**Background**
Building sites and small businesses need three-phase power where there is no mains, or when the mains fail. They want a canopied diesel generator set that can be set down outdoors, connected and left to run. Neighbours and passers-by are close.

**Goals**
- At least 20 kVA standby at power factor 0.8, at 400 V three-phase with neutral. 50 Hz at full load, rising by no more than 5% unloaded.
- Starts by itself on a contact from the site, also in frost.
- Runs a 10-hour shift at three-quarter load on one filling.
- Sound power within the European outdoor limit for its rating, about 96 dB(A).
- Daily checks and filter changes without taking panels off.

**Constraints**
- In running order, with doors shut: at most 2,200 mm long, 950 mm wide and 1,500 mm high.
- At most 950 kg with full fuel, oil and coolant.
- Moved by forklift from either long side, on forks of up to 120 x 50 mm. Also lifted by crane on a four-leg chain whose legs lean up to 30° from upright.
- Stands in rain, in air of up to 40 °C. The electrical machine is protected to IP23.
- Fuel drips must not reach the ground. Moving parts stay guarded when a door is open.
- The engine is bought: three cylinders, 24 kW at 1,500 rpm, with an SAE 3 flywheel housing and an SAE 11.5 flywheel, whose disc seat lies 39.6 mm inside the housing's face.
- 1,500 sets a year, at a middle price. Cost matters, but not before reliability.
- The maker is a sheet-metal and welding shop that also winds electrical machines. It has no press for drawing large panels, and it buys in castings.

## Design

**What the loads ask for**

I rate the set at 22 kVA, which gives a tenth in hand.

- Current: 22,000 / (1.73 x 400) = 32 A, so a 32 A four-pole breaker. That leaves nothing for heat: such breakers are rated at 30 °C, and the box gets warmer. Its maker's derated figure must be checked, and the breaker changed if it falls short.
- Shaft power: 17.6 kW out plus 2.5 kW of alternator loss is 20.1 kW. The engine's 24 kW leaves 3.9 kW for fan and battery charging.
- Torque: 24,000 W / 157 rad/s = 153 N m.
- Crane: at 950 kg, two diagonal chain legs may carry everything. That is 4.7 kN upright at each eye, and 4.7 x tan 30° = 2.7 kN inward, which I take as wholly across the set.

**Where everything goes in 2.2 metres**

Alternator, engine, radiator and silencer stand in line, with the control box beside the alternator. The main choices are these:

| Choice | Taken | Alternative | Why it loses |
|---|---|---|---|
| Silencer | Across the end bay | Lengthwise in that bay | The bay starts at 1,528 mm and the silencer is 686 long: 2,214 mm, over the limit |
| Fuel tank | Low, under radiator and silencer bay | Beside the engine, behind a door | In 130 mm of depth and 790 of width, 57 L stands 555 mm high and blocks the filters |
| Air | In at the rear, over alternator and engine, out through the radiator | In through the radiator | The alternator would breathe the radiator's hot air |
| Rotor | One bearing, far end on the flywheel | Two bearings and a coupling | A second bearing, its housing and a flexible coupling on every set |
| Crane load | Steel arches inside the walls | Eyes on the 1.5 mm skin | Each M8 bolt would press on 8 x 1.5 mm at 194 MPa, and only thin sheet would resist the inward pull |

**Carrying the weight**

The base is a folded tub of 3 mm sheet. Two bearers carry the rubber mounts at 447 and 1,155 mm from the control end. The fork pockets lie almost under them, at 450 and 1,148, so the forks lift close to the load. A pocket is 157 mm wide inside, and 70 mm is free above its tie bars.

Engine and alternator are bolted into one rigid unit on four mounts rated at 150 kg each. Rails on the engine's feet carry the radiator, so fan and shroud move together.

Each eye is bolted to an upright that runs down to the base's wall. A cross beam joins two uprights and balances their inward pulls. An eye's weakest section is 44 x 12 mm at the roof, 43 mm below the pull: 2,700 x 43 / 1,056 mm³ = 110 MPa, plus 9 MPa of tension. Double load makes that 238 MPa, which S355 bears and S235 just does not. An eye of 8 mm would see 260 MPa, and double load would bend it.

**Making 400 V**

The rotor has four poles, so 1,500 rpm gives 50 Hz. Two steel discs of 1.5 mm bolt to the flywheel and turn the rotor; a 6307 bearing carries its other end. The discs, 352.3 mm across, fit the SAE 11.5 seat of 352.4 at 39.6 mm depth; the adaptor fits the SAE 3 bolt circle of 428.6. The air gap is 1 mm at the middle of a pole and widens toward its tips, for a better sine wave. A small exciter with rotating diodes feeds the poles, so the alternator needs no brushes.

**Air in, noise kept**

Five grilles open about 0.23 m² against a radiator face of 0.464 x 0.460 = 0.21 m². A lined baffle stands behind them. The air leaves upward through 172 roof slots of 80 x 10 mm, 0.138 m² in all, about the area of the 420 mm fan. Foam of 25 mm lines the walls. Rain that falls through the slots lands on a sealed deck and drains out under the base.

The engine rolls on its mounts while the silencer hangs on the canopy. A bellows 170 mm long in the level exhaust run must take up the difference, 14 mm of offset; its fatigue life is to be worked out.

**Fuel that stays inside**

The tank holds about 57 L. It has no opening below the fuel and sits in a welded well; drips from its unions run down into that.

Filter and injection pump drip onto the base's floor. That would leak at its bolted end plate, at its bolt holes and round the deck's drains, so fuel-proof polysulphide sealant closes all of these, and the far plate's foot too. At both plates it also runs 10 mm up the sides.

**Pieces and how they are made**

| Pieces | Material | Process and what it asks |
|---|---|---|
| Base, bearers, pockets | S235, 3 and 4 mm | Laser, brake, welding; bends relieved at their ends |
| Posts, panels, doors, roof | DC01, 1.5 mm | Laser, brake; straight folds only, as no drawing press is at hand |
| Eyes and uprights; cross beams | S355; S235 | Laser-cut plate; sawn tube |
| Stator and rotor cores | Electrical steel M400-50A | Stamped; 340 sheets to a stator repay the die |
| Adaptor, alternator fan; end bracket | A356; cast iron | Sand casting, with fillets and draft; seats turned afterwards |
| Shaft, hub | C45 | Turned and keyed |
| Radiator | 6063 and clad 3003 | Sawn tube and folded strip, brazed in one heat |
| Tank | HDPE | Rotomoulded: cheap tooling for a large hollow piece |
| Grilles | PP | Injection-moulded, 7,500 a year; walls drafted |
| Exhaust pipe; silencer shell; bellows | S235; DC01; stainless 304 | Bent; rolled; formed |
| Linings, seals, pads | Foam | Cut from self-adhesive sheet |

Bought in: engine, starter, charging alternator, fan, belt, filters, battery, mounts, hinges, latches, switchgear, hoses, sealant and a 500 W coolant heater for winter standby.

**Order of assembly**

1. Weld and coat the base. Fit tank, mounts and heater, then seal both end plates along their feet and 10 mm up their sides, and every bolt through the floor.
2. Wind and build the alternator.
3. Bolt it to the engine. Add feet, belt, fan, radiator and guards, and lower the unit onto its mounts.
4. Fit hoses, exhaust pipe, battery, control box and wiring.
5. Fit bulkhead and deck, and seal round the deck's drains from below. Add the arches, then walls with their doors, silencer, and roof. The roof's skirt clears the walls by 1.5 mm all round and is shimmed at each bolt, so welded frames need not be exact. The far end panel and the inlet wall close the set.

**Check against the brief**

| Target | Verdict |
|---|---|
| 20 kVA, 400 V | Rated 22 kVA; load test to confirm |
| 50 Hz, at most 5% higher unloaded | Estimated 4%; to be tested |
| Starts on a contact, also in frost | Contact input, battery charger and heater fitted; cold start to be tested. Charger and heater need 230 V from the site, so where there is no mains the engine must start without preheating, which needs its own test |
| 10 hours at three-quarter load | About 53 L lies above the suction tube; at an estimated 4.4 L/h that is 12 hours. To be tested |
| About 96 dB(A) | To be tested |
| Service without removing panels | Met: filters, oil and battery behind doors; the coolant's recovery bottle stands just beside the front door's opening, within reach. Only filling the radiator needs a roof cover unbolted |
| 2,200 x 950 x 1,500 mm | Met: 1,967 over the end bolts, 820 over the latches, about 1,322 with the exhaust flap open |
| 950 kg fuelled | Estimated 820 kg; to be weighed |
| Forks of 120 x 50 mm | Met: 157 x 70 mm free |
| Crane | To be tested: an eye sees 119 MPa against a yield of 355. But two diagonal legs pull on different arches, so roof and walls must brace them; proof lift required. Before it, the eyes' uneven shares, the 8 mm uprights, their bolts and the beams' welds must be calculated |
| 40 °C air | Estimated 19 kW shed with coolant 50 K above the air; to be tested. The engine's maker must state its heat into the coolant, and alternator and engine warm the air first |
| IP23 | Alternator slots are 8 mm wide, under the 12.5 allowed; spray to be tested |
| Drips kept in | Met for tank and unions, up to about 2 L. Met for filter and injection pump only once the floor is sealed: the bearers end 4 mm short of the base's walls, so drips run past them into the same well. Once that is full, the floor fills too: between the bearers alone, 598 x 781 mm filled 10 mm deep hold 4.7 L, and no hole in the base's walls is less than 18 mm up. Rain blown in is let out by the well's drain plug |
| Guards behind doors | Met for fan and belt: 7 mm slots lie at least 27 mm from the blades, where ISO 13857 asks 20, and 6 mm slots 12 mm from the belt, where it asks 10. Met for the alternator: its air screen's slots lie 50 mm from its fan, and ISO 13857 asks 20 for their 8 mm, where 10 mm would ask 80. Its cooling through them is to be tested. Missed for the fuel stop's lever, which is open and has a stroke of 12 mm. It needs a cover that closes it from below as well, yet lets the dipstick beside it be drawn, whose ring ends some 15 mm lower |
| Middle price | Not costed |

**What I accept**

- I budgeted 715 kg dry. With arches and closed guards the estimate is 762.
- The weight does not lie midway between the eyes, so their shares differ. That is why the proof lift matters.
- The silencer's weep hole drains only its last chamber. Water in the other two must boil off, and can rust the shell; this stays open until each baffle gets a notch at its foot.
- There is no battery isolator; the minus clamp comes off for service. If it is left on or put back too soon, a contact can start the set under someone's hands, so safe service is missed until the minus cable has a lockable isolator. Its place has to be worked out: within reach of the front door, clear of the battery's way out and away from the fuel filler. With 230 V from the site, the charger can still work the relays, so it must be cut off too.

You will not find the lever's cover and the isolator in the model that follows. Both protect people, and both hold up its release. The floor's sealant isn't drawn either.

design.py (build123d, millimetres) builds the pieces and their assembly, and ends with product, the parts list, where each made piece names the folder of its shop programs. Its other words: bodies: what moves as one, the first standing still; joins: how the copies of a body hold; joints: a tree, each at 0 in the pose drawn; loops: pins that close a linkage; couples: gears, screws, belts and cables; followers: pushed along until they touch; springs: their two ends; order: each copy with the way it comes from, and how far; show: about six seconds of the product at work; yearly: how many are made in a year; spec: the ratings, loads, sizes and flows of such a product; drives: what moves each axis; tools: tool points with their payload; harnesses: wires and cables with their ends, holds and runs, cut to length. Part 1 of 10:

FILE: design.py
"""Canopied diesel generator set, 22 kVA, 400 V, 50 Hz.

Base and canopy are drawn from the floor under the middle of the control end, engine and alternator from the
middle of the flywheel housing's face (SET), doors from their hinge edge, small parts from their own seat.
"""
import math
from collections import namedtuple

from build123d import *


RIGHT, LEFT, REAR, FRONT, UP, DOWN = (1, 0, 0), (-1, 0, 0), (0, 1, 0), (0, -1, 0), (0, 0, 1), (0, 0, -1)
SIDES = {"front": -1, "rear": 1}
CUT = Mode.SUBTRACT

# ---- Canopy
LENGTH, HALF, SHEET, FOAM, FOAM_CORNER = 1950, 395, 1.5, 25, 3
ROOF_Z, SKIRT_Z, WALL_TOP, TAB_Z = 1210, 1160, 1206, 238
ROOF_PLAY, SLOT_FLOAT, SHIM = 1.5, 2.5, (20, 36, 9)  # the skirt clears each wall, and a slotted shim is pushed up at each bolt
SKIRT_OUT = ROOF_PLAY + SHEET
TOP_BOLT_Z, LOW_BOLT_Z, CORNER_BOLT = 1186, 253, 22
CORNER_POST, MID_POST, PANEL_X, PANEL_WRAP = 52, (607, 657), 1452, 42
REBATE, LIP = 26, 20
END_OPENING, END_GROOVE, END_DEPTH, END_SETBACK = (-195, 338), 30, 24, 3
END_BOLT_X, END_BOLT_Z, WIDE_POST_BOLT_Y = 12, (424, 716, 1008), -213
EYE_X, EYE_WIDTH, EYE_SHANK, EYE_RISE, EYE_HOLE, EYE_PLATE, EYE_BOLTS = (632, 1492), 58, 44, 50, 30, 12, (-13, 13)
ARCH_PLATE, ARCH_WAIST, ARCH_BEAM, ARCH_BEAM_X, ARCH_PACKER = 8, 30, (20, 40, 2), 11, (64, 34)  # the beam's section and its place beside the eye
PANEL_BOLT_X, PANEL_SCREW_X, PANEL_SCREW_Z = (1688, 1803, 1918), (1514, 1647), (596, 759, 922, 1085)
BULKHEAD_X, HANGER_X, DECK_BOLT_X, DECK_BOLT_Y = 1528, 1665, (1570, 1740, 1890), 370
DECK_END, DECK_RIM, DECK_GAP, DECK_SEAL, DECK_DRAIN, DECK_DRAINS = 1925, 14, 6, (384, 10), 25, [(1850, -300), (1850, 300)]
BOW_X, ROOF_LINING_X, ROOF_LINING, SHORT_LINING_X, SHORT_LINING = (338, 1024), (828, 1208), (335, 720), (178, 487), 265
OUTLET_X, OUTLET_SLOT, OUTLET_PITCH = 1745, (80, 10), (87, 14)
HATCH_X, HATCH_HOLE, HATCH_D, HATCH_BOLT, HATCH_GASKET = 1440, 100, 150, 44, 2
INLET_BOLT_X, INLET_BOLT_Z = (39, 620), (370, 710, 1050)
GRILLE, GRILLE_BODY, GRILLE_X, GRILLE_Z = (480, 150), (452, 122), 331, [376 + 168 * k for k in range(5)]
GRILLE_RIM, GRILLE_CELLS, GRILLE_WEB, GRILLE_WALL = 1.8, (20, 6), 1.2, 1.8
GRILLE_CELL = [(size - 2 * GRILLE_WALL + GRILLE_WEB) / count for size, count in zip(GRILLE_BODY, GRILLE_CELLS)]
CATCH_X, CATCH_WIDE, CATCH, GRILLE_CORNER, GRILLE_PLAY, ROOT_FILLET = (-180, 0, 180), 20, 1, 3, 0.4, 0.6
BAFFLE_X, BAFFLE_Z, BAFFLE_DEPTH = (97, 565), (312, 1112), 170  # it covers all five grilles
STOP_AT, STOP_BEZEL, STOP_RECESS, STOP_DEPTH, STOP_WALL, STOP_SCREW = (0, -308, 1044), (124, 140), (86, 104), 30, 3, 46
STOP_TRAVEL = 5

# ---- Doors
DOOR_Z, DOOR_HALF, DOOR_DEPTH, DOOR_GAP = 715, 441, 20, 1
DOOR_RETURN, PUNCH_ROOM, DOOR_SEAL, SEAL_FREE = 10, 30, 12, 8  # the shut door squeezes its seal by a quarter
CONTROL_DOOR, ENGINE_DOOR = 550, 790
HINGE_Z, HINGE_OUT, HINGE_LEAF, HINGE_HALF, HINGE_SCREW, KNUCKLE, DOOR_SWING = (-308, 308), 7, 3, 40, 26, 13, 175
LATCH_IN, LATCH_CUP, LATCH_CUP_HALF, LATCH_LOCK, LATCH_PIN = 56, (-13.5, 61.5), 46.5, 79, 7
LATCH_STUDS, TONGUE = [(x, z) for x in (-5, 60) for z in (-54, 54)], 4
WINDOW_AT, WINDOW, WINDOW_LAP, WINDOW_CORNERS, WINDOW_TAPE, PANE = (-274, 254), (194, 124), 12, (4, 3), 1, 3

# ---- Base
PLATE, BASE_Z, BASE_TOP, BASE_FLANGE = 3, 90, 270, 40
BASE_HALF = HALF - SHEET
BASE_IN, FLOOR_Z = BASE_HALF - PLATE, BASE_Z + PLATE
ARCH_Y = BASE_HALF - EYE_PLATE - ARCH_PLATE / 2
POCKET_X, POCKET, POCKET_PLATE, POCKET_HALF, POCKET_POST, POCKET_KERB = (450, 1148), 165, 4, 388, 55, 22
TIE_D, TIE_LONG, TIE_Y, TIE_Z = 8, 170, 364, 16
DECK_X, DECK_HALF, DECK_DRAIN_Z = (BULKHEAD_X + SHEET + DECK_GAP, DECK_END), BASE_HALF - DECK_GAP, (BASE_Z - 6, BASE_TOP + SHEET)
WELL_X, WELL_HALF, WELL_Z = (1234, 1720), 372, 42
MOUNT_X, MOUNT_Y, BEARER, BEARER_TOP = (447, 1155), 240, 110, 200
MOUNT_HIGH, MOUNT_PLATE, MOUNT_BOLT = 45, 4, 35
FOOT_Z = BEARER_TOP + MOUNT_HIGH
TRAY_X, TRAY_Z, TRAY_BOLT_X, TRAY_BOLT_Z = (790, 1098), 150, (805, 1083), (172, 248)
BATTERY, BATTERY_AT, STRAP, STRAP_BOLT = (242, 175, 190), (944, -260, TRAY_Z + PLATE), 2, 138  # case L2
TRAY_EDGE, TRAY_FOOT = BATTERY_AT[1] + BATTERY[1] / 2 + 8, 32
TANK_STOP_BOLT_X, TANK_STOP_BOLT_Z, LEG_BOLT_X, LEG_BOLT_Z, END_PLATE_BOLT_Z = 1304, (114, 139), 528, (196, 250), 125
CABLE_ENTRY, CABLE_HOLE, SMALL_CABLE_HOLE = (250, -280), 50, 20
# The site's cables drop from the control box, cross under the alternator's end and leave level through a plate in the base's rear wall
GLAND_PLATE_AT, GLAND_PLATE, GLAND_WINDOW, GLAND_PLATE_BOLT = (275, BASE_HALF, 170), (170, 110), (130, 70), (75, 45)
GROMMET_AT, SMALL_GROMMETS_AT = (CABLE_ENTRY[0], BASE_HALF, GLAND_PLATE_AT[2]), [(315, BASE_HALF, GLAND_PLATE_AT[2] + z) for z in (-17, 17)]

# ---- Fuel
TANK_X, TANK_HALF, TANK_Z, TANK_WALL, TANK_R = (1273, 1709), 345, (WELL_Z + PLATE, 250), 4, 16
FILLER_AT, SENDER_AT, NECK_D, NECK_MOUTH, NECK_TOP = (1350, -280), (1400, -88), 60, 58, 285
UNION_X, UNION_Y, UNION_Z, UNION_HOLE = 1335, (290, 120), 280, 22
TANK_DRAIN, DIP_TUBE = (1412, -225, TANK_Z[1]), (10, 8, 198)  # the tank is pumped out from above, and has no opening under the fuel
WELL_DRAIN, WELL_BOSS = (1680, WELL_HALF, WELL_Z + 20), (24, 10)  # in the well's rear wall, under the base's overhang
PORT_THREAD, PORT_HIGH, PORT_SEAL, PORT_SQUEEZE = (16, 1.5), 14, 2, 0.3
PORT_FACE = PORT_HIGH + PORT_SEAL - PORT_SQUEEZE
DRAIN_NIPPLE, DRAIN_CAP = (PORT_FACE + 8, PORT_FACE + 20), 9
END_BUFFER = (90, 26, WELL_X[1] - PLATE - TANK_X[1])
TANK_BEAD_Y, TANK_BEAD = (-175, 0, 175), (14, 7)  # radius and depth
NECK_THREAD = (4, 20)  # pitch and length
FILTER_X, FILTER_Y, FILTER_SEAT, FILTER_Z, FILTER_PORT = 1150, 300, 240, 465, (315, 503)
FILTER_GUSSET, FILTER_GUSSET_X, GUSSET_TOE = (56, 120), (1119, 1185), 6
BARB, BARB_BORE, HOSE_BEND = 8, 5, 50  # plain hose is bent no tighter than three diameters inside; tighter runs are moulded to shape

# ---- Engine, from SET
SET_X, AXIS_Z = 690, 435
SET = Pos(SET_X, 0, AXIS_Z)
SAE_BORE, SAE_CIRCLE, SAE_FLANGE = 409.6, 428.6, 451  # SAE J617 housing 3
DISC_D, DISC_CIRCLE, DISC_X, DISC = 352.4, 333.4, 39.6, 1.5  # SAE J620 flywheel 11.5
BLOCK_X, CASE_HALF, BLOCK_HALF, SUMP_Z, DECK_Z, HEAD_Z = (130, 510), 135, 105, -70, 350, 445
CYLINDER_PITCH, COVER_X, INJECTOR_FEED_X, INJECTOR_FEED_Z = 105, 560, (190, 266, 360), 424
CYLINDER_X = [sum(BLOCK_X) / 2 + k * CYLINDER_PITCH for k in (-1, 0, 1)]
INJECTION_AT, SOLENOID_AT, OIL_FILTER_AT, OIL_FILLER_AT = (165, 190), (228, 190), (358, 180), (242, 190)
LEVER_Y, LEVER_Z, LEVER_SHAFT, PLUNGER_D, PLUNGER_PIN = 173, 110, 8, 10, 6
PLUNGER_TOP, PLUNGER_STROKE, SOLENOID_SPRING, SOLENOID_COIL_Z, SOLENOID_COIL = 210, 12, 40, 196, (46, 25, 72)
SOLENOID_CORE, SOLENOID_POCKET = (22, 18), 11.6  # the plunger's armature, and the spring's bore in the pole
STARTER_AT, STARTER_EAR, HOUSING_PAD = (-184, 105), 60, 228
PAD_Y, FOOT_PLATE, FOOT_BEND, FOOT_WIDE, GUSSET = 150, 12, 24, 90, 6
BELT_X, BELT_WIDE, BELT_THICK, BELT_BACK, GROOVE_DEEP, GROOVE_ANGLE = 605, 8.5, 8, 2, 11, 38  # ISO 4183 SPZ: wide at the datum line, the back above it
CRANK_PULLEY, FAN_PULLEY, CHARGER_PULLEY = (0, 0, 70), (0, 265, 55), (-174, 309, 35)  # y, z, datum radius: 1140 round all three
CHARGER_PIVOT, CHARGER_QUADRANT, CHARGER_SWING = (-100, 352), 84, (-8, 12)  # the swing slackens the belt by 19 and takes up 28
CHARGER_LUGS = [(CHARGER_PIVOT[0], CHARGER_PIVOT[1] - CHARGER_QUADRANT), CHARGER_PIVOT]
FAN_X, FAN_D, FAN_BLADES, FAN_WEB = 678, 420, 7, 5
FAN_BOLT, FAN_SLEEVE, FAN_PLATE = 20, 10, 76  # steel sleeves in the plastic web bear the bolts' preload, under a steel plate
PORT_Y, FEED_PUMP_X, SUCTION_X, GALLERY_X, RETURN_X, BREATHER_X, RISER_X, RISER_Z = 224, 385, 421, 470, 310, 155, 532, 380
WATER_X, THERMOSTAT_Z, BYPASS_AT, BYPASS_END = 535, 459, (557, 104), (540, 285)
OUTLET_AT, OUTLET_Z, OUTLET_BOLT, MANIFOLD_Z = (428, 150), 415, 33, 376
CLEANER_X, CLEANER_Z, CLEANER_D, CLEANER_Y, CLEANER_SEAT, INTAKE_Y = -38, 430, 160, (14, 200), 338, -160
CLEANER_MOUTH, CLEANER_FOOT_Y = CLEANER_Y[1] - 40, 76  # the element is out of the drum after 144, and has 171 before the post
CLEANER_STACK, DUST_VALVE = (CLEANER_X + 48, 85, CLEANER_Z), (CLEANER_X + 12, CLEANER_Y[1] - 20, CLEANER_Z)
CLEANER_WEB_X, CLEANER_BOLT_X, CLEANER_BOLT_Y = 44, (64, 96), (-8, 48)
CLEANER_GUSSET, CLEANER_GUSSET_Y, SHELF_GUSSET, SHELF_GUSSET_Y = (56, 96), (-24, 64), (96, 96), (33, 92)
SHIELD_X, SHIELD_Y, SHIELD_Z, SHIELD_STAYS, SHIELD_BOLT_Y = (95, 505), 240, (335, 530), (164, 322, 488), 220
SHIELD_SLOT, SHIELD_PITCH, STAY_CRANK, CHEEK_BOLT_X = (64, 7.5), 11.5, 22, 118
STAY_BOLT_Z, EARTH_BOSS_X, EARTH_BOSS_Y, OIL_SENDER, WATER_SENDER = 430, 350, 148, (222, 134, 20), (532, -5, 400)

# ---- Inside the engine: four-stroke, direct injection, 2.5 L
BORE, THROW, ROD, CROWN, RING_Z, PISTON_RING = 91.4, 63.5, 224, 61.5, (28, 38, 48), (3.8, 2.5)
JOURNAL, CRANK_PIN, GUDGEON, ROD_WIDE, BAY, MAIN_CAP, OIL_PLAY = 70, 57, 32, 34, 76, (124, 54), 0.1
CRANK_NOSE, CRANK_AGES = 40, (0, 480, 240)  # degrees since each cylinder fired
MAIN_X = [CYLINDER_X[0] + (k - 0.5) * CYLINDER_PITCH for k in range(4)]
MODULE, BACKLASH, GEAR_X, GEAR_SHAFT, RING_GEAR_X, FLYWHEEL_D = 3, 0.2, (520, 544), 30, (78, 94), 364
TEETH = {"crank": 20, "idler": 55, "camshaft": 40, "injection": 40, "oil pump": 20, "oil": 12, "ring": 129, "starter": 12, "control": 20}
CAM_Y, CAM_JOURNAL, CAM_BASE, CAM_NOSE, CAM_REACH, CAM_FLANK = -76, 46, 14, 6, 15, 70
VALVES = {"Inlet": (-23, 40, 470), "Exhaust": (23, 36, 250)}  # place beside the cylinder's axis, head, crank angle at full lift
VALVE_STEM, VALVE_TIP, VALVE_PORT, TAPPET, SPRING_Z, SPRING = 8, 480, 28, (26, 44), (425, 468), (24, 3.5, 5)  # mean diameter, wire, turns
ROCKER_Y, ROCKER_PAD, ROCKER_SHAFT, ROCKER_WIDE, COVER_HIGH, INJECTOR_Y = -44, 6, 18, 16, 78, 24
JACKET_Z, WATER_HOLE_Y, PUMP_OUTLET, BLOCK_DRAIN, OIL_GALLERY, GASKET = (205, 338), 50, (28, 285), (378, 36), (92, 118), 1.5
OIL_PUMP_X, OIL_PUMP_ANGLE, OIL_PUMP_SHAFT, PICKUP_X, CRANK_SEAL = (496, 510), 204, 14, 480, (8, 7)
SUMP_DRAIN, SUMP_BOSS, OIL_VALVE, OIL_VALVE_BORE = (300, 120, -198), (22, 20), (8, 20), 8  # at the sump's floor; the ends of the valve's hexagon and nipple

# ---- Inside the injection pump, from its camshaft: three plungers of 8 x 7 stroke under a flyweight governor
PUMP = SET * Pos(0, *INJECTION_AT)
ELEMENT_X, ELEMENT_PEAK, ELEMENT_D, PUMP_JOURNALS = (380, 415, 450), 65, 8, (354, 366, 468)  # the peak: crank angle at full lift
BARREL, BARREL_Z, BARREL_HEAD, SPILL_Z, DELIVERY_SPRING_Z = 14, (38, 80), (18, 56, 72), 62, (83, 98)
SPILL_PORT, STOP_GROOVE, METERING_EDGE = 2, (15, 1.5), (-20, 3.6, 25)  # the groove's angle and width; the edge's angle, depth and slope
PUMP_TAPPET, PLUNGER_VANE, PUMP_SPRING_Z = (22, 3), 4, (19, 45)  # the tappet's height and floor
CONTROL_SLEEVE, RACK_MODULE, RACK_X, RACK_BACK, RACK_Z, RACK_TRAVEL = 17, 1, (277, 462), 17, (48, 54), 8
RACK_PITCH_R = RACK_MODULE * TEETH["control"] / 2
RACK_AT, RACK_SPRING_X = ((RACK_MODULE - RACK_PITCH_R - RACK_BACK) / 2, sum(RACK_Z) / 2), (RACK_X[1], 487)
GOVERNOR_PIVOT, GOVERNOR_ARM, GOVERNOR_PAD, GOVERNOR_SPRING_Z, GOVERNOR_LIFT, LINK_PIN = (300, 0, -50), 10, 6, 28, 4, 4
SPEED_SCREW, SPEED_SEAT_X = 6, 280
WEIGHT_PIVOT, WEIGHT_TOE, WEIGHT_PIN, SPINDLE, STOP_FINGER_Y = (343, 0, 20), (10.5, 6), 5, 8, (184, 190)  # the toe's arm and diameter
FEED_CAM, FEED_STROKE, FEED_ROD, FEED_PISTON, FEED_SPRING_Y = 32, 6, 10, 18, (53, 68)
FEED_CAM_X, PUMP_OIL_WAY, PUMP_OIL_Z = sum(ELEMENT_X[:2]) / 2, 5, (-21, 21)  # the timing gears' oil runs in above and out below

# ---- Inside the starter, from the middle of its flange, with z toward the solenoid: pre-engaged, four poles, series wound
STARTER_LEAN, SWITCH_Z, SWITCH_STROKE, SWITCH_CORE, SWITCH_COIL, SWITCH_SPRING_X, CONTACT_X = 60, 65, 12, 26, (54, 96, 46), (68, 96), 122
STARTER = SET * Pos(BLOCK_X[0], *STARTER_AT) * Rot(STARTER_LEAN, 0, 0)
FORK_PIVOT, FORK_WIDE, FORK_PIN, STARTER_NOSE, QUILL, CLUTCH_X, PINION_SPRING = (37, 0, 39), 10, 6, 16, 24, 22, (-12, 35)  # the spring's seat and diameter
FORK_LEAN = math.degrees(math.atan2(SWITCH_STROKE / 2, SWITCH_Z - FORK_PIVOT[2]))
PINION_TRAVEL = 2 * FORK_PIVOT[2] * math.sin(math.radians(FORK_LEAN))
MOTOR_X, MOTOR_SHAFT, MOTOR_CORE_X, MOTOR_CORE, MOTOR_BARS, YOKE_BORE, MOTOR_POLE = (64, 190), 14, (82, 150), 56, 19, 78, 22
COMMUTATOR, BRUSH_X, BRUSH = 36, 174, (14, 8, 28)  # the brush's length, width, and its back's radius

# ---- Alternator, from SET
FRAME_X, FRAME_BORE, FRAME_D, FRAME_PLATE, RING, RING_D, RING_CIRCLE = (-420, -100), 300, 310, 6, 12, 370, 346
ADAPTOR_R, SCREEN_X, SCREEN, SCREEN_SCREW, SCREEN_ARC = 196, (-97, -19), 1, 86, 178
AIR_PORTS, AIR_PORT_X, AIR_PORT_HALF, SPIGOT, SPIGOT_PLAY = 6, (-76, -22), 72, 6, 0.1
CORE_X, STATOR_BORE, AIR_GAP, END_TURNS, END_TURN_R = (-330, -160), 190, 1, 45, 133
SLOTS, SLOT_R, SLOT_HALF, SLOT_MOUTH, SLOT_CORNER, LINER, WEDGE, CUFF = 36, (97, 121), (4.3, 6.4), 3, 2, 0.3, 2, 6
CORE_DUCTS, CORE_DUCT, LAMINATION = 12, (5, 56), 0.5
LINER_FOLD, LINER_GAP, LINER_LAP = 0.4, 0.05, 6  # the liner's two lips are folded over the wires, one on the other
COPPER_R = SLOT_R[0] + WEDGE + 2 * LINER + LINER_GAP
POLE_HALF, SHOE_HALF, SHOE_R, POLE_ROOT, COIL_STEP, COIL_BUILD, CHEEK_WALL = 32, 56, 72, 42, 53, (9, 20), 3
SHOE_CROWN, SKEW = 89, 360 / SLOTS  # for a sine wave, the gap doubles toward a shoe's tips, and the stator is skewed by one slot
DAMPER_D, DAMPER_R, DAMPER_PITCH, DAMPER_PLATE, COIL_WEDGE = 6, 87, 16, 3, 40
HUB_SEAT, CORE_SEAT, EXCITER_SEAT, COLLAR_D, PRESS = 50, 58, 45, 64, 0.04
HUB_X, HUB_D, HUB_CIRCLE, HUB_PILOT, CLAMP_RING, FAN_SEAT_X = -20, 140, 110, 70, 6, -75
KEY, KEY_SUNK, KEYWAY_DEEP, KEYWAY_WIDE = (90, 14, 9), 5.5, 3.8, 14.04  # DIN 6885 A
KEY_SEATS = [(-23, 0, HUB_SEAT / 2 - KEY_SUNK), (sum(CORE_X) / 2, 0, CORE_SEAT / 2 - KEY_SUNK)]
EXCITER_KEY, EXCITER_KEY_SEAT, EXCITER_KEYWAY = (45, 8, 7), (-422, 0, EXCITER_SEAT / 2 - 4), (8.04, 3.3)
IMPELLER_D, IMPELLER_BLADES, IMPELLER_BLADE = 292, 12, (60, 7, 44)
INLET_RING_X, INLET_RING_R, INLET_RING_BEND, INLET_RING_CIRCLE = (-82, -72.5), (100, 146, 158, 177), 4, 338  # it comes to 3 from the blades' edges
EXCITER_X, EXCITER_D, ARMATURE_D, EXCITER_GAP, EXCITER_POLES, ARMATURE_SLOTS = (-425, -395), 220, 140, 0.6, 8, 24
EXCITER_SHEET, EXCITER_SHEETS_SEATED = 2, 12  # so many sheets of the field core lie in the bracket's bore
EXCITER_SHEETS = (EXCITER_X[1] - EXCITER_X[0]) // EXCITER_SHEET
EXCITER_COIL, ARMATURE_END, LEAD_WAY_R, LEAD_WAY = (76, 94, 10), 13, 36, 12
RECTIFIER_X, RECTIFIER_D, RECTIFIER_FLAT, DIODE_R, DIODE_FOOT, DIODE_HIGH = (-446, -440), 130, 57, 46, 3, 11
SINK, SINK_R, SINK_GAP, SINK_NOTCH = 3, (34, 68), 18, 16
BEARING_X, BEARING, BEARING_RING = -502, (35, 80, 21), 3  # O-ring cord
Circlip = namedtuple("Circlip", "face shaft groove thick")  # DIN 471
CIRCLIPS, CIRCLIP_PLAY = [Circlip(BEARING_X, BEARING[0], 33, 1.5), Circlip(RECTIFIER_X[0], EXCITER_SEAT, 42.5, 1.75)], 0.1
END_WALL_X, END_WALL, END_RIBS, CAST_FILLET = -500, 7, 6, 3
CRADLE, CRADLE_PLATE, LUG_X = 100, 6, -150
TBOX_X, TBOX_HALF, TBOX_Z, SADDLE_X, SADDLE_BOLT = (-400, -180), 100, (165, 275), (-330, -200), 80
LEAD_X, LEAD_HOLE, WINDING_GLAND_Z = -362, 40, 228
STUD_BOARD_X, STUD_BOARD, STUD_Y, TBOX_EARTH = -296, (36, 180, 10), (-48, -16, 16, 48), (-360, 74)
REGULATOR_AT, REGULATOR, SPACER, STANDOFF, BOARD, BOARD_CORNER = (-228, 0), (80, 150), 20, 10, 1.6, 5
REGULATOR_PLUG_Y, BOARD_ROUND = -60, 2

# ---- Cooling
RAIL_X, RAIL_Z, RAIL_WIDE = (1110, 1512), (344, 394), 60
SLEEVE_D, SLEEVE_HOLE = 14, 14.2
RAIL_Y = PAD_Y + FOOT_PLATE + RAIL_WIDE / 2
RADIATOR_X, CORE_Z, HEADER, CHEEK, CHEEK_Y, BRACKET, AIR_SEAL = 1475, (470, 930), 60, 40, 278, 4, 40
TUBES, TUBE, FIN_HIGH, FIN, FIN_PITCH, FIN_WALLS = 25, (48, 4), 14, 0.2, 1.8, 254  # 9.7 m2 of air side
TUBE_WALL, TUBE_CORNER, BRAZE_GAP, FILLER_SPIGOT, FILLER_THREAD = 0.5, 1.7, 0.1, 36, (42, 2, 16)
FILLER_HIGH, FILLER_BORE, FILLER_SEAT, CAP_SKIRT, CAP_RUBBER, CAP_SQUEEZE = 36, 30, (2, 22), 12, 2, 0.3  # the seat's height and bore
OVERFLOW_Z, OVERFLOW_NIPPLE, OVERFLOW_Y, P_CLIP = 11, (30, 1), -246, 0.8  # the nipple's length and wall
DRAIN_AT, DRAIN_SPIGOT, DRAIN_BOSS, DRAIN_THREAD = (110, -14), 18, (24, 12), 12
CORE_HALF = (TUBES * TUBE[1] + (TUBES + 1) * FIN_HIGH) / 2
TUBE_Y = [(k - TUBES // 2) * (TUBE[1] + FIN_HIGH) for k in range(TUBES)]
TOP_NECK, LOW_NECK, WATER_BORE = (50, CORE_Z[1] + HEADER / 2), (-184, CORE_Z[0] - HEADER / 2), 32
STAY_BOSS, STAY_Y, STAY_WIDE = (24, 20), -80, 30
STAY_ENDS = [(SET_X + BLOCK_X[1] + 12, STAY_Y, AXIS_Z + STAY_BOLT_Z), (RADIATOR_X - HEADER / 2 - STAY_BOSS[1], STAY_Y, TOP_NECK[1])]
BOTTLE, BOTTLE_Y, BOTTLE_Z, BOTTLE_NIPPLE, BOTTLE_EAR, BOTTLE_BOLT_Z = 70, -327, (480, 715), (1495, -346), 4, (464, 750)
HEATER_X, HEATER_Y, HEATER_SEAT, HEATER_Z, HEATER_LOOP_Z, WATER_BARB = 1022, 315, 285, (215, 300), 150, 16
FAN_Z = AXIS_Z + FAN_PULLEY[1]
SHROUD_X, SHROUD_HALF, SHROUD_BOLT_Y, GUARD_X, GUARD_Z, GUARD_BOLT_Z = 1385, 248, 265, (1260, 1355, 1425), (455, 855), (520, 690, 880)
GUARD_COLUMNS = [((1272, 1326), range(31)), ((1338, 1397), range(3, 31)), ((1365, 1397), [*range(3), *range(31, 37)])]  # the side's slots: their span along x, and their rows
GUARD_BACK_X, GUARD_BACK, GUARD_FLOOR_Z, GUARD_FLOOR_BOLT, GUARD_PLAY = 1276, 2, CORE_Z[0] - SHEET, (1356, 486), 4
GUARD_SLOT, GUARD_PITCH, HUB_R = (68, 6), (78, 9), (38, 28, 30)  # what passes the guard's back: crank hub, pump nose, charger nose
GATE_Y, GATE_Z, GATE_LAP, GATE_BOLT_Y, GATE_BOLT_Z = CHARGER_PULLEY[0] - 7, (710, 796), 6, (-75, -25), 812
SHUTTER, SHUTTER_X, SHUTTER_BORE, SHUTTER_LEAN, SHUTTER_SCREW = (140, 116), 580, 88, 118, 53  # it is long the way the charger swings
PULLEY_GUARD_X, PULLEY_GUARD_HALF, PULLEY_GUARD_Z = 1335, 102, 345

# ---- Exhaust
PIPE_D, PIPE_WALL, PIPE_BEND, PIPE_Z, FLANGE, BELLOWS_D, WRAP_D = 50.8, 2, 76, 1075, 9, 66, 68
FLANGE_WIDE, FLANGE_BLANK, PIPE_SOCKET, FLANGE_SPACER, WRAP_FOOT = 88, 10, 6, (16, 10), 28  # spacers give the bolts length to stretch
FLANGE_Z = OUTLET_Z + GASKET
BELLOWS_RING, STUB_D, STUB_WALL, STUB_LAP, BAND, WEEP_HOLE = 2, 54, 1.5, 40, 35, 4
LONG_BELLOWS_X, LONG_BELLOWS, WRAP_PLAY = 1262, 170, 2  # in the level run, where it takes the engine's roll as 14 of offset
SILENCER_X, TAIL_Y, TAIL_TOP = 1790, -300, 1265
SILENCER_D, SILENCER_HALF, SILENCER_BAFFLES, STUB_X = 180, 340, (30, -150), 1610
LINK_PIPE_X = (LONG_BELLOWS_X + LONG_BELLOWS + BELLOWS_RING, STUB_X + STUB_LAP)
FLAP_PIVOT, FLAP_SWING, FLAP_LID = (36, 6), 55, 3

# ---- Control box
BOX_X, BOX_Y, BOX_Z, FASCIA_Z, BOX_RETURN, LEG_TOP = (105, 548), (-337, -205), (450, 1120), 700, 24, 620
BOX_BACK, FASCIA_Y = BOX_Y[1] - SHEET, BOX_Y[0] - SHEET
CONTROLLER_AT, BEZEL, CASE, CASE_DEEP, CASE_WALL, PCB_Y = (350, FASCIA_Y, 967), (176, 124), (146, 104), 24, 2.5, 8
CASE_SIDE, PCB, PCB_POSTS = 1.8, (138, 96), [(x, z) for x in (-62, 62) for z in (-41, 41)]
PLUG_PITCH, PLUGS = 5.08, {"J1": (0, 38, 14), "J2": (-34, -38, 6), "J3": (28, -38, 7)}  # x, z, ways
DISPLAY_AT, DISPLAY, KEY_SWITCH = (-18, 12), (72, 38), 5
KEYS = [(x, -20) for x in (-42, -14, 14, 42)] + [(42, 1), (42, 22)]
DIN_WIDE, DIN_TROUGH, DIN_DEEP, POLE, DIN_MOUTH, DIN_CLAMP = 35, 27, 7.5, 18, 21, 33  # EN 60715 top-hat rail
POWER_X, BREAKER_Z, BREAKER_Y, BRIDGE_HALF, FORK_MOUTH = 212, 790, BOX_Y[0] + 45, 52, 7
CT_X, CT_Z, CT_WINDOW, SUPPLY_GLAND_Z = (POWER_X - 48, POWER_X, POWER_X + 48), 950, 40, 1060
RAIL_MID, AC_RAIL_Z, DC_RAIL_Z, STRIP_PITCH, STRIP_CLAMP = 392, 880, 720, 8, 16
SENSE_FUSE_X, CHARGER_X, STRIP_X, DC_FUSE_X, RELAY_X = 321, 395, (448, 482), 372, (428, 466)
MOUTH_Y, LOOM_X, LOOM_Z = BOX_BACK - DIN_DEEP - DIN_MOUTH, 511, (635, 800, 1005)
STOP_GLAND, HEATER_GLAND, AUX_GLANDS, EARTH_GLAND_Y = (-224, LOOM_Z[2]), (-280, 720), [(320, -290), (365, -290)], -224
OUTPUT_X, OUTPUT_Z, OUTPUT_BOARD, LINK, LINK_X, LINK_STUD = 235, 600, (200, 100, 10), (20, 72, 3), (-60, -20, 20, 60), 22
EARTH_Z, EARTH_BAR, EARTH_STUD_X = 500, (180, 20, 5), (-72, -24, 24, 72)

# ---- What holds the wiring
TIE_HIGH, SADDLE_SCREW, SADDLE_FOOT = 12, 16, 3
BATTERY_LID, POST_X, POST_Y, POST_D, POST_HIGH, CLAMP_ARM = BATTERY[2] - 18, (-95, 95), 58, (19.5, 17.9), 17, 28  # EN 50342 posts + and -, taper 1 in 9
STARTER_STUD, STARTER_TAB, CHARGER_STUD, CHARGER_TAB = (266, -244, 149), (244, -240, 164), (449, -194, 309), (455, -157, 295)
BOOT_WALL, FUSE_BLOCK, FUSE_OUTLET = 1.5, (22, 32, 58), (7, 16, 46)  # the outlet, from the starter's stud

# ---- Fastenings: across flats, head height, nut height, washer across and thick, clearance hole
Thread = namedtuple("Thread", "pitch flats head nut washer washer_thick clear")
METRIC = {2.9: Thread(-1.3, 0, 0, 0, 0, 0, 3.2), 3: Thread(0.5, 5.5, 2, 2.4, 7, 0.5, 3.2), 4: Thread(0.7, 7, 2.8, 3.2, 9, 0.8, 4.5),
          5: Thread(0.8, 8, 3.5, 4.7, 10, 1, 5.5), 6: Thread(1, 10, 4, 5.2, 12, 1.6, 6.6), 8: Thread(1.25, 13, 5.3, 6.8, 16, 1.6, 9),
          10: Thread(1.5, 16, 6.4, 8.4, 20, 2, 11), 12: Thread(1.75, 18, 7.5, 10.8, 24, 2.5, 13.5),
          20: Thread(1.5, 24, 5, 5, 0, 0, 20.3), 25: Thread(1.5, 30, 5, 5, 0, 0, 25.3), 32: Thread(1.5, 38, 6, 6, 0, 0, 32.3)}  # the last three: EN 62444 glands
CLINCH = {4: (5.4, 7.9, 2), 5: (6.4, 8.7, 2), 6: (8.7, 11, 4)}  # shank, body, height
PAN_HEAD = {2.9: (5.5, 2.4), 3: (5.6, 2.4), 4: (8, 3.1), 5: (9.5, 3.7)}
GLAND_BORE = {20: 5.8, 25: 12.8, 32: 24.5}  # as closed on the cable
LOCK_WASHER = {6: (10.8, 1.8), 8: (13.5, 2.5)}  # DIN 25201 pairs: across, thick
LUG = 2


# ================================================================ Places

def on_set(x, y, z):
    return (SET_X + x, y, AXIS_Z + z)


def about(middle, size):
    return (middle - size / 2, middle + size / 2)


def both(half):
    return (-half, half)


def polar(r, degrees):
    return (r * math.cos(math.radians(degrees)), r * math.sin(math.radians(degrees)))


def bearing_of(a, b):
    return math.degrees(math.atan2(b[1] - a[1], b[0] - a[0]))


def meeting(ra, b, rb):
    """The point ra from the origin and rb from b, to the left of the way to b."""
    span = math.hypot(*b)
    return polar(ra, bearing_of((0, 0), b) + math.degrees(math.acos((ra ** 2 + span ** 2 - rb ** 2) / (2 * ra * span))))


def centres(a, b):
    return MODULE * (TEETH[a] + TEETH[b]) / 2


Train = namedtuple("Train", "kind x cam rise rock lift")


def valve_train(kind, x, cam):
    """Where tappet, rocker and valve stand when their cam is so many degrees from the top."""
    rise, arm = max(0, polar(CAM_REACH, cam)[0] + CAM_NOSE - CAM_BASE), ROCKER_Y - CAM_Y
    return Train(kind, x, cam, rise, math.degrees(math.asin(rise / arm)), -rise * ROCKER_Y / arm)


def bolt_circle(x, d, count):
    """Places round the crank axis, astride the centre line."""
    return [on_set(x, *polar(d / 2, (k + 0.5) * 360 / count)) for k in range(count)]


def round_axis(count):
    return [Rot(k * 360 / count, 0, 0) for k in range(count)]


def pointing(at, way):
    return Plane(at, z_dir=way).location


def laid(at, way, x_dir):
    return Plane(at, x_dir=x_dir, z_dir=way).location


def spot(frame, x, y, z):
    return tuple((frame * Pos(x, y, z)).position)


Door = namedtuple("Door", "frame width side leaf post")
DOORS = {"control": Door(Pos(MID_POST[0] - DOOR_GAP, -HALF, DOOR_Z), CONTROL_DOOR, -1, "Control door-1", "Front middle post-1"),
         "front": Door(Pos(PANEL_X - DOOR_GAP, -HALF, DOOR_Z), ENGINE_DOOR, -1, "Engine door-1", "Front side panel-1"),
         "rear": Door(Pos(PANEL_X - DOOR_GAP, HALF, DOOR_Z) * Rot(180, 0, 0), ENGINE_DOOR, 1, "Engine door-2", "Rear side panel-1")}
HINGES = [door.frame * Pos(0, 0, z) for door in DOORS.values() for z in HINGE_Z]
LATCHES = [door.frame * Pos(LATCH_IN - DOOR_GAP - door.width, 0, 0) for door in DOORS.values()]
MOUNTS = [Pos(x, y, BEARER_TOP) for x in MOUNT_X for y in both(MOUNT_Y)]
TANK_STOPS = [Pos(0, 0, sum(TANK_STOP_BOLT_Z) / 2) * turn for turn in round_axis(2)]
NARROW_BAY, WIDE_BAY = (CORNER_POST, MID_POST[0]), (MID_POST[1], PANEL_X)
NARROW_BAYS = [Pos(sum(NARROW_BAY) / 2, 0, 0)]
WIDE_BAYS = [Pos(sum(WIDE_BAY) / 2, 0, 0) * Rot(0, 0, turn) for turn in (0, 180)]
ENGINE_FEET = [Pos(MOUNT_X[1], 0, 0) * Rot(0, 0, turn) for turn in (180, 0)]
RADIATOR_SIDES = [Pos(RADIATOR_X, 0, 0) * Rot(0, 0, turn) for turn in (180, 0)]
STOP, CONTROLLER, RAIN_CAP = Pos(STOP_AT), Pos(CONTROLLER_AT), Pos(SILENCER_X, TAIL_Y, TAIL_TOP)
BREAKER = Pos(POWER_X, BREAKER_Y, BREAKER_Z)
AC_RAIL, DC_RAIL = (Pos(0, BOX_BACK - DIN_DEEP, z) for z in (AC_RAIL_Z, DC_RAIL_Z))
OUTPUT_Y = BOX_BACK - SPACER - OUTPUT_BOARD[2]
TBOX_FLOOR = TBOX_Z[0] + SHEET
INLET_RING = laid(on_set(INLET_RING_X[1] + SHEET, 0, 0), LEFT, REAR)
STUD_BOARD_Z = (TBOX_FLOOR + SPACER, TBOX_FLOOR + SPACER + STUD_BOARD[2])
DAMPERS = [polar(DAMPER_R, 90 + k * DAMPER_PITCH) for k in (-1, 0, 1)]
REGULATOR_POSTS = [(REGULATOR_AT[0] + x, y) for x in both(REGULATOR[0] / 2 - 5) for y in both(REGULATOR[1] / 2 - 5)]
EXHAUST_PATH = [on_set(*OUTLET_AT, FLANGE_Z + FLANGE - PIPE_SOCKET), (SET_X + OUTLET_AT[0], OUTLET_AT[1], PIPE_Z), (LONG_BELLOWS_X - BELLOWS_RING, OUTLET_AT[1], PIPE_Z)]
IDLER_AT = meeting(centres("crank", "idler"), INJECTION_AT, centres("idler", "injection"))
CAM_AT = (CAM_Y, IDLER_AT[1] + math.sqrt(centres("idler", "camshaft") ** 2 - (IDLER_AT[0] - CAM_Y) ** 2))
OIL_PUMP_AT, ROCKER_AT = polar(centres("crank", "oil pump"), OIL_PUMP_ANGLE), (ROCKER_Y, VALVE_TIP + ROCKER_PAD)
OIL_IDLER_AT, PICKUP_Y = (OIL_PUMP_AT[0] - centres("oil", "oil"), OIL_PUMP_AT[1]), OIL_PUMP_AT[0] - centres("oil", "oil") / 2
Gear = namedtuple("Gear", "at drive")
GEARS = {"crank": Gear((0, 0), None), "idler": Gear(IDLER_AT, "crank"), "camshaft": Gear(CAM_AT, "idler"), "injection": Gear(INJECTION_AT, "idler"), "oil pump": Gear(OIL_PUMP_AT, "crank")}
Throw = namedtuple("Throw", "x age pin piston_z")
THROWS = [Throw(x, age, (y, z), z + math.sqrt(ROD ** 2 - y ** 2)) for x, age in zip(CYLINDER_X, CRANK_AGES) for y, z in [polar(THROW, 90 - age)]]
TRAINS = [valve_train(kind, throw.x + beside, (throw.age - peak) / 2) for kind, (beside, _, peak) in VALVES.items() for throw in THROWS]
SHUT, OPEN, FULL = [train for train in TRAINS if not train.lift], [train for train in TRAINS if train.lift], valve_train("Inlet", 0, 0)
STARTER_STUDS = [Vector(STARTER_STUD) - Vector(0, 0, drop) for drop in (0, 24)]
ELEMENTS = [valve_train("Pump", x, (throw.age - ELEMENT_PEAK) / 2) for x, throw in zip(ELEMENT_X, THROWS)]
SADDLES = {"housing": ("Flywheel housing", laid(on_set(56, *polar(219, 118)), (0, *polar(1, 118)), RIGHT)),
           "block end": ("Engine block", laid(on_set(BLOCK_X[0] - 3, 0, 268), LEFT, REAR)),
           "block side": ("Engine block", laid(on_set(205, -BLOCK_HALF - 11, 215), FRONT, RIGHT)),
           "tappet cover": ("Engine block", laid(on_set(385, -BLOCK_HALF - 11, 240), FRONT, RIGHT)),
           "flank": ("Engine block", laid(on_set(EARTH_BOSS_X, -BLOCK_HALF - 11, 125), FRONT, DOWN)),
           "deck": ("Engine block", laid(on_set(444, -BLOCK_HALF - 3, 305), FRONT, UP)),
           "head": ("Cylinder head", laid(on_set(478, -BLOCK_HALF - 3, 376), FRONT, RIGHT))}
TIE_MOUNTS = {"riser": laid((LOOM_X, BOX_BACK, 915), FRONT, UP), "drop": laid((LOOM_X, BOX_BACK, 683), FRONT, UP),
              "low": laid((400, BOX_BACK, LOOM_Z[0]), FRONT, RIGHT), "middle": laid((450, BOX_BACK, LOOM_Z[1]), FRONT, RIGHT),
              **{f"top {k}": laid((x, BOX_BACK, LOOM_Z[2]), FRONT, RIGHT) for k, x in enumerate((420, 300, 145), 1)},
              **{f"earth {k}": laid((BOX_X[0] + SHEET, -280, z), RIGHT, UP) for k, z in enumerate((900, 640), 1)},
              "foot": laid((MOUNT_X[1], -PAD_Y - FOOT_PLATE, AXIS_Z + 7), FRONT, (1, 0, -1)), "rail": laid((1278, RAIL_WIDE / 2 - RAIL_Y, sum(RAIL_Z) / 2), REAR, (1, 0, -1)),
              "heater": laid((BOX_X[1] - SHEET, HEATER_GLAND[0], 850), LEFT, UP),
              "regulator": laid(on_set(-318, SHEET - TBOX_HALF, 228), REAR, RIGHT)}

FILLER, OVERFLOW_X = Pos(RADIATOR_X, 0, CORE_Z[1] + HEADER), RADIATOR_X - CHEEK + PLATE + 8
Hose = namedtuple("Hose", "d bore bend ends path")
HOSES = {
    "Top hose": Hose(42, WATER_BORE, 0, ("Cylinder head-1", "Hose neck-1"), [(1265, *TOP_NECK), (1435, *TOP_NECK)]),
    "Bottom hose": Hose(42, WATER_BORE, 60, ("Timing case-1", "Hose neck-2"), [(SET_X + WATER_X, LOW_NECK[0], 612), (SET_X + WATER_X, *LOW_NECK), (1435, *LOW_NECK)]),
    "Intake hose": Hose(60, 50, 55, ("Air cleaner-1", "Cylinder head-1"), [on_set(CLEANER_X, CLEANER_Y[0] - 6, CLEANER_Z), on_set(CLEANER_X, INTAKE_Y, CLEANER_Z), on_set(165, INTAKE_Y, CLEANER_Z)]),
    "Suction hose": Hose(14, BARB, HOSE_BEND, ("Tank union-1", "Feed pump-1"),
                         [(UNION_X - 14, UNION_Y[0], UNION_Z), (1285, UNION_Y[0], UNION_Z), (1092, 296, 265), (1094, PORT_Y, 490), on_set(SUCTION_X, PORT_Y, 148), on_set(SUCTION_X, PORT_Y, 176)]),
    "Bypass hose": Hose(22, WATER_BARB, 28, ("Cylinder head-1", "Timing case-1"),
                        [on_set(*BYPASS_AT, 440), on_set(*BYPASS_AT, 360), on_set(BYPASS_END[0], BYPASS_AT[1] + 6, BYPASS_END[1]), on_set(BYPASS_END[0], 58, BYPASS_END[1])]),
    "Heater hose": Hose(22, WATER_BARB, 40, ("Engine block-1", "Coolant heater-1"),
                        [on_set(BLOCK_DRAIN[0], 142, BLOCK_DRAIN[1]), on_set(BLOCK_DRAIN[0], 245, BLOCK_DRAIN[1]), (SET_X + BLOCK_DRAIN[0], 245, HEATER_LOOP_Z),
                         (HEATER_X, HEATER_Y, HEATER_LOOP_Z), (HEATER_X, HEATER_Y, HEATER_Z[0] - 2)]),
    "Riser hose": Hose(22, WATER_BARB, 77, ("Heater head-1", "Cylinder head-1"),
                       [(HEATER_X, HEATER_Y, 342), (HEATER_X, HEATER_Y, 530), (1085, 288, 600), (1175, 268, 665), (SET_X + RISER_X, 262, 745), on_set(RISER_X, 215, RISER_Z), on_set(RISER_X, 132, RISER_Z)]),
    "Filter inlet hose": Hose(14, BARB, 28, ("Fuel filter head-1", "Feed pump-1"),
                              [(FILTER_X - 42, *FILTER_PORT), (1055, *FILTER_PORT), (SET_X + FEED_PUMP_X, PORT_Y, FILTER_PORT[1]), on_set(FEED_PUMP_X, PORT_Y, 138)]),
    "Filter outlet hose": Hose(14, BARB, 28, ("Fuel filter head-1", "Injection pump-1"),
                               [(FILTER_X + 42, *FILTER_PORT), (1246, *FILTER_PORT), (1228, 275, 572), on_set(GALLERY_X, PORT_Y, 178), on_set(GALLERY_X, PORT_Y, 240)]),
    "Return hose": Hose(14, BARB, HOSE_BEND, ("Injection pump-1", "Tank union-2"),
                        [on_set(RETURN_X, PORT_Y, 92), on_set(RETURN_X, PORT_Y, 30), (995, 242, 400), (995, 242, 218), (1080, 170, 218), (1232, 170, 218), (1262, UNION_Y[1], UNION_Z), (UNION_X - 14, UNION_Y[1], UNION_Z)]),
    "Breather hose": Hose(22, 14, 120, ("Engine block-1",), [on_set(BREATHER_X, 135, 284), on_set(BREATHER_X, 135, 200), on_set(BREATHER_X, 178, 40), on_set(BREATHER_X, 178, -150)]),
    "Overflow hose": Hose(14, BARB, HOSE_BEND, ("Overflow nipple-1", "Recovery bottle-1"),
                          [spot(FILLER, 0, -27, OVERFLOW_Z), spot(FILLER, 0, -100, OVERFLOW_Z),
                           *[(OVERFLOW_X, *at) for at in ((-170, 1032), (OVERFLOW_Y, 1032), (OVERFLOW_Y, 468), (-295, 430))],
                           (1392, -335, 400), (1392, -335, 315), (*BOTTLE_NIPPLE, 315), (*BOTTLE_NIPPLE, BOTTLE_Z[0] - 2)]),
}
CLIPS = {d: [(name, pointing(Vector(end) + (Vector(on) - Vector(end)).normalized() * 4, Vector(on) - Vector(end)))
             for name, hose in HOSES.items() if hose.d == d for end, on in (hose.path[:2], hose.path[:-3:-1])[:len(hose.ends)]] for d in (14, 22, 42, 60)}

# A seam is a row of like screws: the way their heads look, their places on the work's face, and the nut that lies `grip` under that face.
# A clinch or weld nut is fast in its `host`; without a nut the lower piece is tapped. On a terminal stud, a copper `bar` may lie under the lugs;
# the last `free` studs are left for the load cable, with their nuts tight on the bar. `lock` puts a pair of wedge-locking washers under each head.
Seam = namedtuple("Seam", "screw way spots nut grip host washer bar free lock", defaults=(None, 0, None, False, 0, 0, False))
SEAMS = {}

for word, s in SIDES.items():
    out, skin, skirt = (0, s, 0), s * HALF, s * (HALF + SKIRT_OUT)
    corner, middle, panel = (f"{word.title()} {piece}-1" for piece in ("corner post", "middle post", "side panel"))
    corner_y = [s * (HALF - CORNER_BOLT)] + [WIDE_POST_BOLT_Y] * (s < 0)
    SEAMS |= {
        f"{word} corner foot": Seam("Bolt M6x16", out, [(CORNER_BOLT, skin, LOW_BOLT_Z)], "Clinch nut", SHEET + PLATE, "Base pan-1", True),
        f"{word} corner end foot": Seam("Bolt M6x16", LEFT, [(0, y, LOW_BOLT_Z) for y in corner_y], "Clinch nut", SHEET + PLATE, "Base end plate-1", True),
        f"{word} post foot": Seam("Bolt M8x25", out, [(EYE_X[0] + x, skin, LOW_BOLT_Z) for x in EYE_BOLTS], washer=True),
        f"{word} jamb foot": Seam("Bolt M8x25", out, [(EYE_X[1] + x, skin, LOW_BOLT_Z) for x in EYE_BOLTS], washer=True),
        f"{word} panel foot": Seam("Bolt M6x16", out, [(x, skin, LOW_BOLT_Z) for x in PANEL_BOLT_X], "Clinch nut", SHEET + PLATE, "Base pan-1", True),
        f"{word} roof corner": Seam("Bolt M6x16", out, [(CORNER_BOLT, skirt, TOP_BOLT_Z)], "Clinch nut", SKIRT_OUT + SHEET, corner, True),
        f"{word} roof end": Seam("Bolt M6x16", LEFT, [(-SKIRT_OUT, y, TOP_BOLT_Z) for y in corner_y], "Clinch nut", SKIRT_OUT + SHEET, corner, True),
        f"{word} roof panel": Seam("Bolt M6x16", out, [(LENGTH - CORNER_BOLT, skirt, TOP_BOLT_Z)], "Clinch nut", SKIRT_OUT + SHEET, panel, True),
        f"{word} roof far end": Seam("Bolt M6x16", RIGHT, [(LENGTH + SKIRT_OUT, s * (HALF - CORNER_BOLT), TOP_BOLT_Z)], "Clinch nut", SKIRT_OUT + SHEET, panel, True),
        f"{word} post eye": Seam("Bolt M8x30", out, [(EYE_X[0] + x, skirt, TOP_BOLT_Z) for x in EYE_BOLTS], washer=True),
        f"{word} panel eye": Seam("Bolt M8x30", out, [(EYE_X[1] + x, skirt, TOP_BOLT_Z) for x in EYE_BOLTS], washer=True),
        f"{word} end panel": Seam("Bolt M6x12", (0, -s, 0), [(END_BOLT_X, END_OPENING[s > 0] - s * SHEET, z) for z in END_BOLT_Z], "Clinch nut", 2 * SHEET, corner),
        f"{word} far panel": Seam("Bolt M6x16", RIGHT, [(LENGTH + SHEET, s * (HALF - CORNER_BOLT), z) for z in END_BOLT_Z], "Clinch nut", 2 * SHEET, panel, True),
        f"{word} bulkhead": Seam("Screw M5x10", out, [(PANEL_SCREW_X[0], skin, z) for z in PANEL_SCREW_Z], "Clinch nut", 2 * SHEET, "Bulkhead-1"),
        f"{word} hanger": Seam("Screw M5x10", out, [(PANEL_SCREW_X[1], skin, z) for z in PANEL_SCREW_Z], "Clinch nut", SHEET + PLATE, f"{word.title()} silencer post-1"),
        f"{word} silencer": Seam("Bolt M8x16", LEFT, [(HANGER_X - PLATE, s * (SILENCER_HALF - 20), PIPE_Z + z) for z in both(25)], "Nut", 2 * PLATE),
        f"{word} end plate": Seam("Bolt M6x16", out, [(CORNER_BOLT, s * BASE_HALF, END_PLATE_BOLT_Z)], "Clinch nut", 2 * PLATE, "Base end plate-1", True),
        f"{word} tank stop": Seam("Screw M5x10", out, [(TANK_STOP_BOLT_X, s * BASE_HALF, z) for z in TANK_STOP_BOLT_Z], "Clinch nut", 2 * PLATE, f"Tank stop-{1 + (s > 0)}"),
        f"{word} engine foot": Seam("Bolt M10x30", out, [(MOUNT_X[1] + x, s * (PAD_Y + FOOT_PLATE), AXIS_Z + z) for x in both(25) for z in (-10, 24)]),
        f"{word} radiator foot": Seam("Bolt M8x20", UP, [(RADIATOR_X + x, s * 260, RAIL_Z[1] + 2 * BRACKET + PLATE) for x in both(16)], "Nut", 2 * BRACKET + PLATE),
        f"{word} shroud": Seam("Bolt M6x12", LEFT, [(RADIATOR_X - CHEEK - SHEET, s * SHROUD_BOLT_Y, FAN_Z + z) for z in (-200, 0, 200)], "Nut", SHEET + PLATE + P_CLIP * (s < 0)),
        f"{word} guard": Seam("Bolt M6x12", out, [(SHROUD_X + 24, s * (SHROUD_HALF + SHEET), z) for z in GUARD_BOLT_Z], "Clinch nut", 2 * SHEET, "Fan shroud-1"),
        f"{word} guard floor": Seam("Bolt M6x12", out, [(GUARD_FLOOR_BOLT[0], s * (SHROUD_HALF + SHEET), GUARD_FLOOR_BOLT[1])], "Clinch nut", 2 * SHEET, "Guard floor-1"),
        f"{word} lid": Seam("Screw M5x10", out, [on_set(x, s * (TBOX_HALF + SHEET), TBOX_Z[1] - 11) for x in about(sum(TBOX_X) / 2, 150)], "Clinch nut", 2 * SHEET, "Terminal box-1"),
    }
for (word, door), latch in zip(DOORS.items(), LATCHES):
    SEAMS[f"{word} tongue"] = Seam("Screw M5x10", (0, -door.side, 0), [spot(latch, 0, REBATE + SHEET + TONGUE, 0)], washer=True)
    for leaf, x, host in (("door", -HINGE_SCREW, door.leaf), ("post", HINGE_SCREW, door.post)):
        SEAMS[f"{word} hinge {leaf}"] = Seam("Screw M5x10", (0, door.side, 0), [spot(door.frame, x, -HINGE_LEAF, z + dz) for z in HINGE_Z for dz in both(HINGE_SCREW)], "Clinch nut", HINGE_LEAF + SHEET, host)
for k, x in enumerate(MOUNT_X, 1):
    SEAMS[f"mounts {k}"] = Seam("Bolt M8x16", UP, [(x + d, y + d, BEARER_TOP + MOUNT_PLATE) for y in both(MOUNT_Y) for d in both(MOUNT_BOLT)], "Weld nut", MOUNT_PLATE + BRACKET, f"Bearer-{k}")
for k, angle in enumerate((SCREEN_SCREW, -SCREEN_SCREW, 180 + SCREEN_SCREW, 180 - SCREEN_SCREW), 1):
    SEAMS[f"screen {k}"] = Seam("Screw M5x10", (0, *polar(1, angle)), [on_set(sum(SCREEN_X) / 2, *polar(ADAPTOR_R + SCREEN, angle))])
SEAMS |= {
    "tray": Seam("Bolt M6x16", FRONT, [(x, -BASE_HALF, z) for x in TRAY_BOLT_X for z in TRAY_BOLT_Z], "Clinch nut", 2 * PLATE, "Battery tray-1", True),
    "leg": Seam("Bolt M6x16", FRONT, [(LEG_BOLT_X, -BASE_HALF, z) for z in LEG_BOLT_Z], "Clinch nut", 2 * PLATE, "Right box leg-1", True),
    "stop pocket": Seam("Screw M4x10", LEFT, [spot(STOP, -STOP_WALL, y, z) for y in both(STOP_SCREW) for z in both(STOP_SCREW)], "Clinch nut", STOP_WALL + SHEET, "Front corner post-1"),
    "inlet corner": Seam("Bolt M6x16", REAR, [(INLET_BOLT_X[0], HALF + SHEET, z) for z in INLET_BOLT_Z], "Clinch nut", 2 * SHEET, "Rear corner post-1", True),
    "inlet post": Seam("Bolt M6x12", REAR, [(INLET_BOLT_X[1], HALF + SHEET, z) for z in INLET_BOLT_Z], "Clinch nut", 2 * SHEET, "Rear middle post-1", True),
    "heater": Seam("Bolt M6x12", REAR, [(x, HEATER_SEAT + PLATE, 250) for x in about(HEATER_X, 88)], "Clinch nut", 2 * PLATE, "Heater bracket-1"),
    "filter head": Seam("Bolt M8x25", REAR, [(x, FILTER_SEAT + 12, 543) for x in about(FILTER_X, 44)], "Nut", 12 + BRACKET),
    "housing": Seam("Bolt M10x30", LEFT, bolt_circle(-RING, SAE_CIRCLE, 12)),
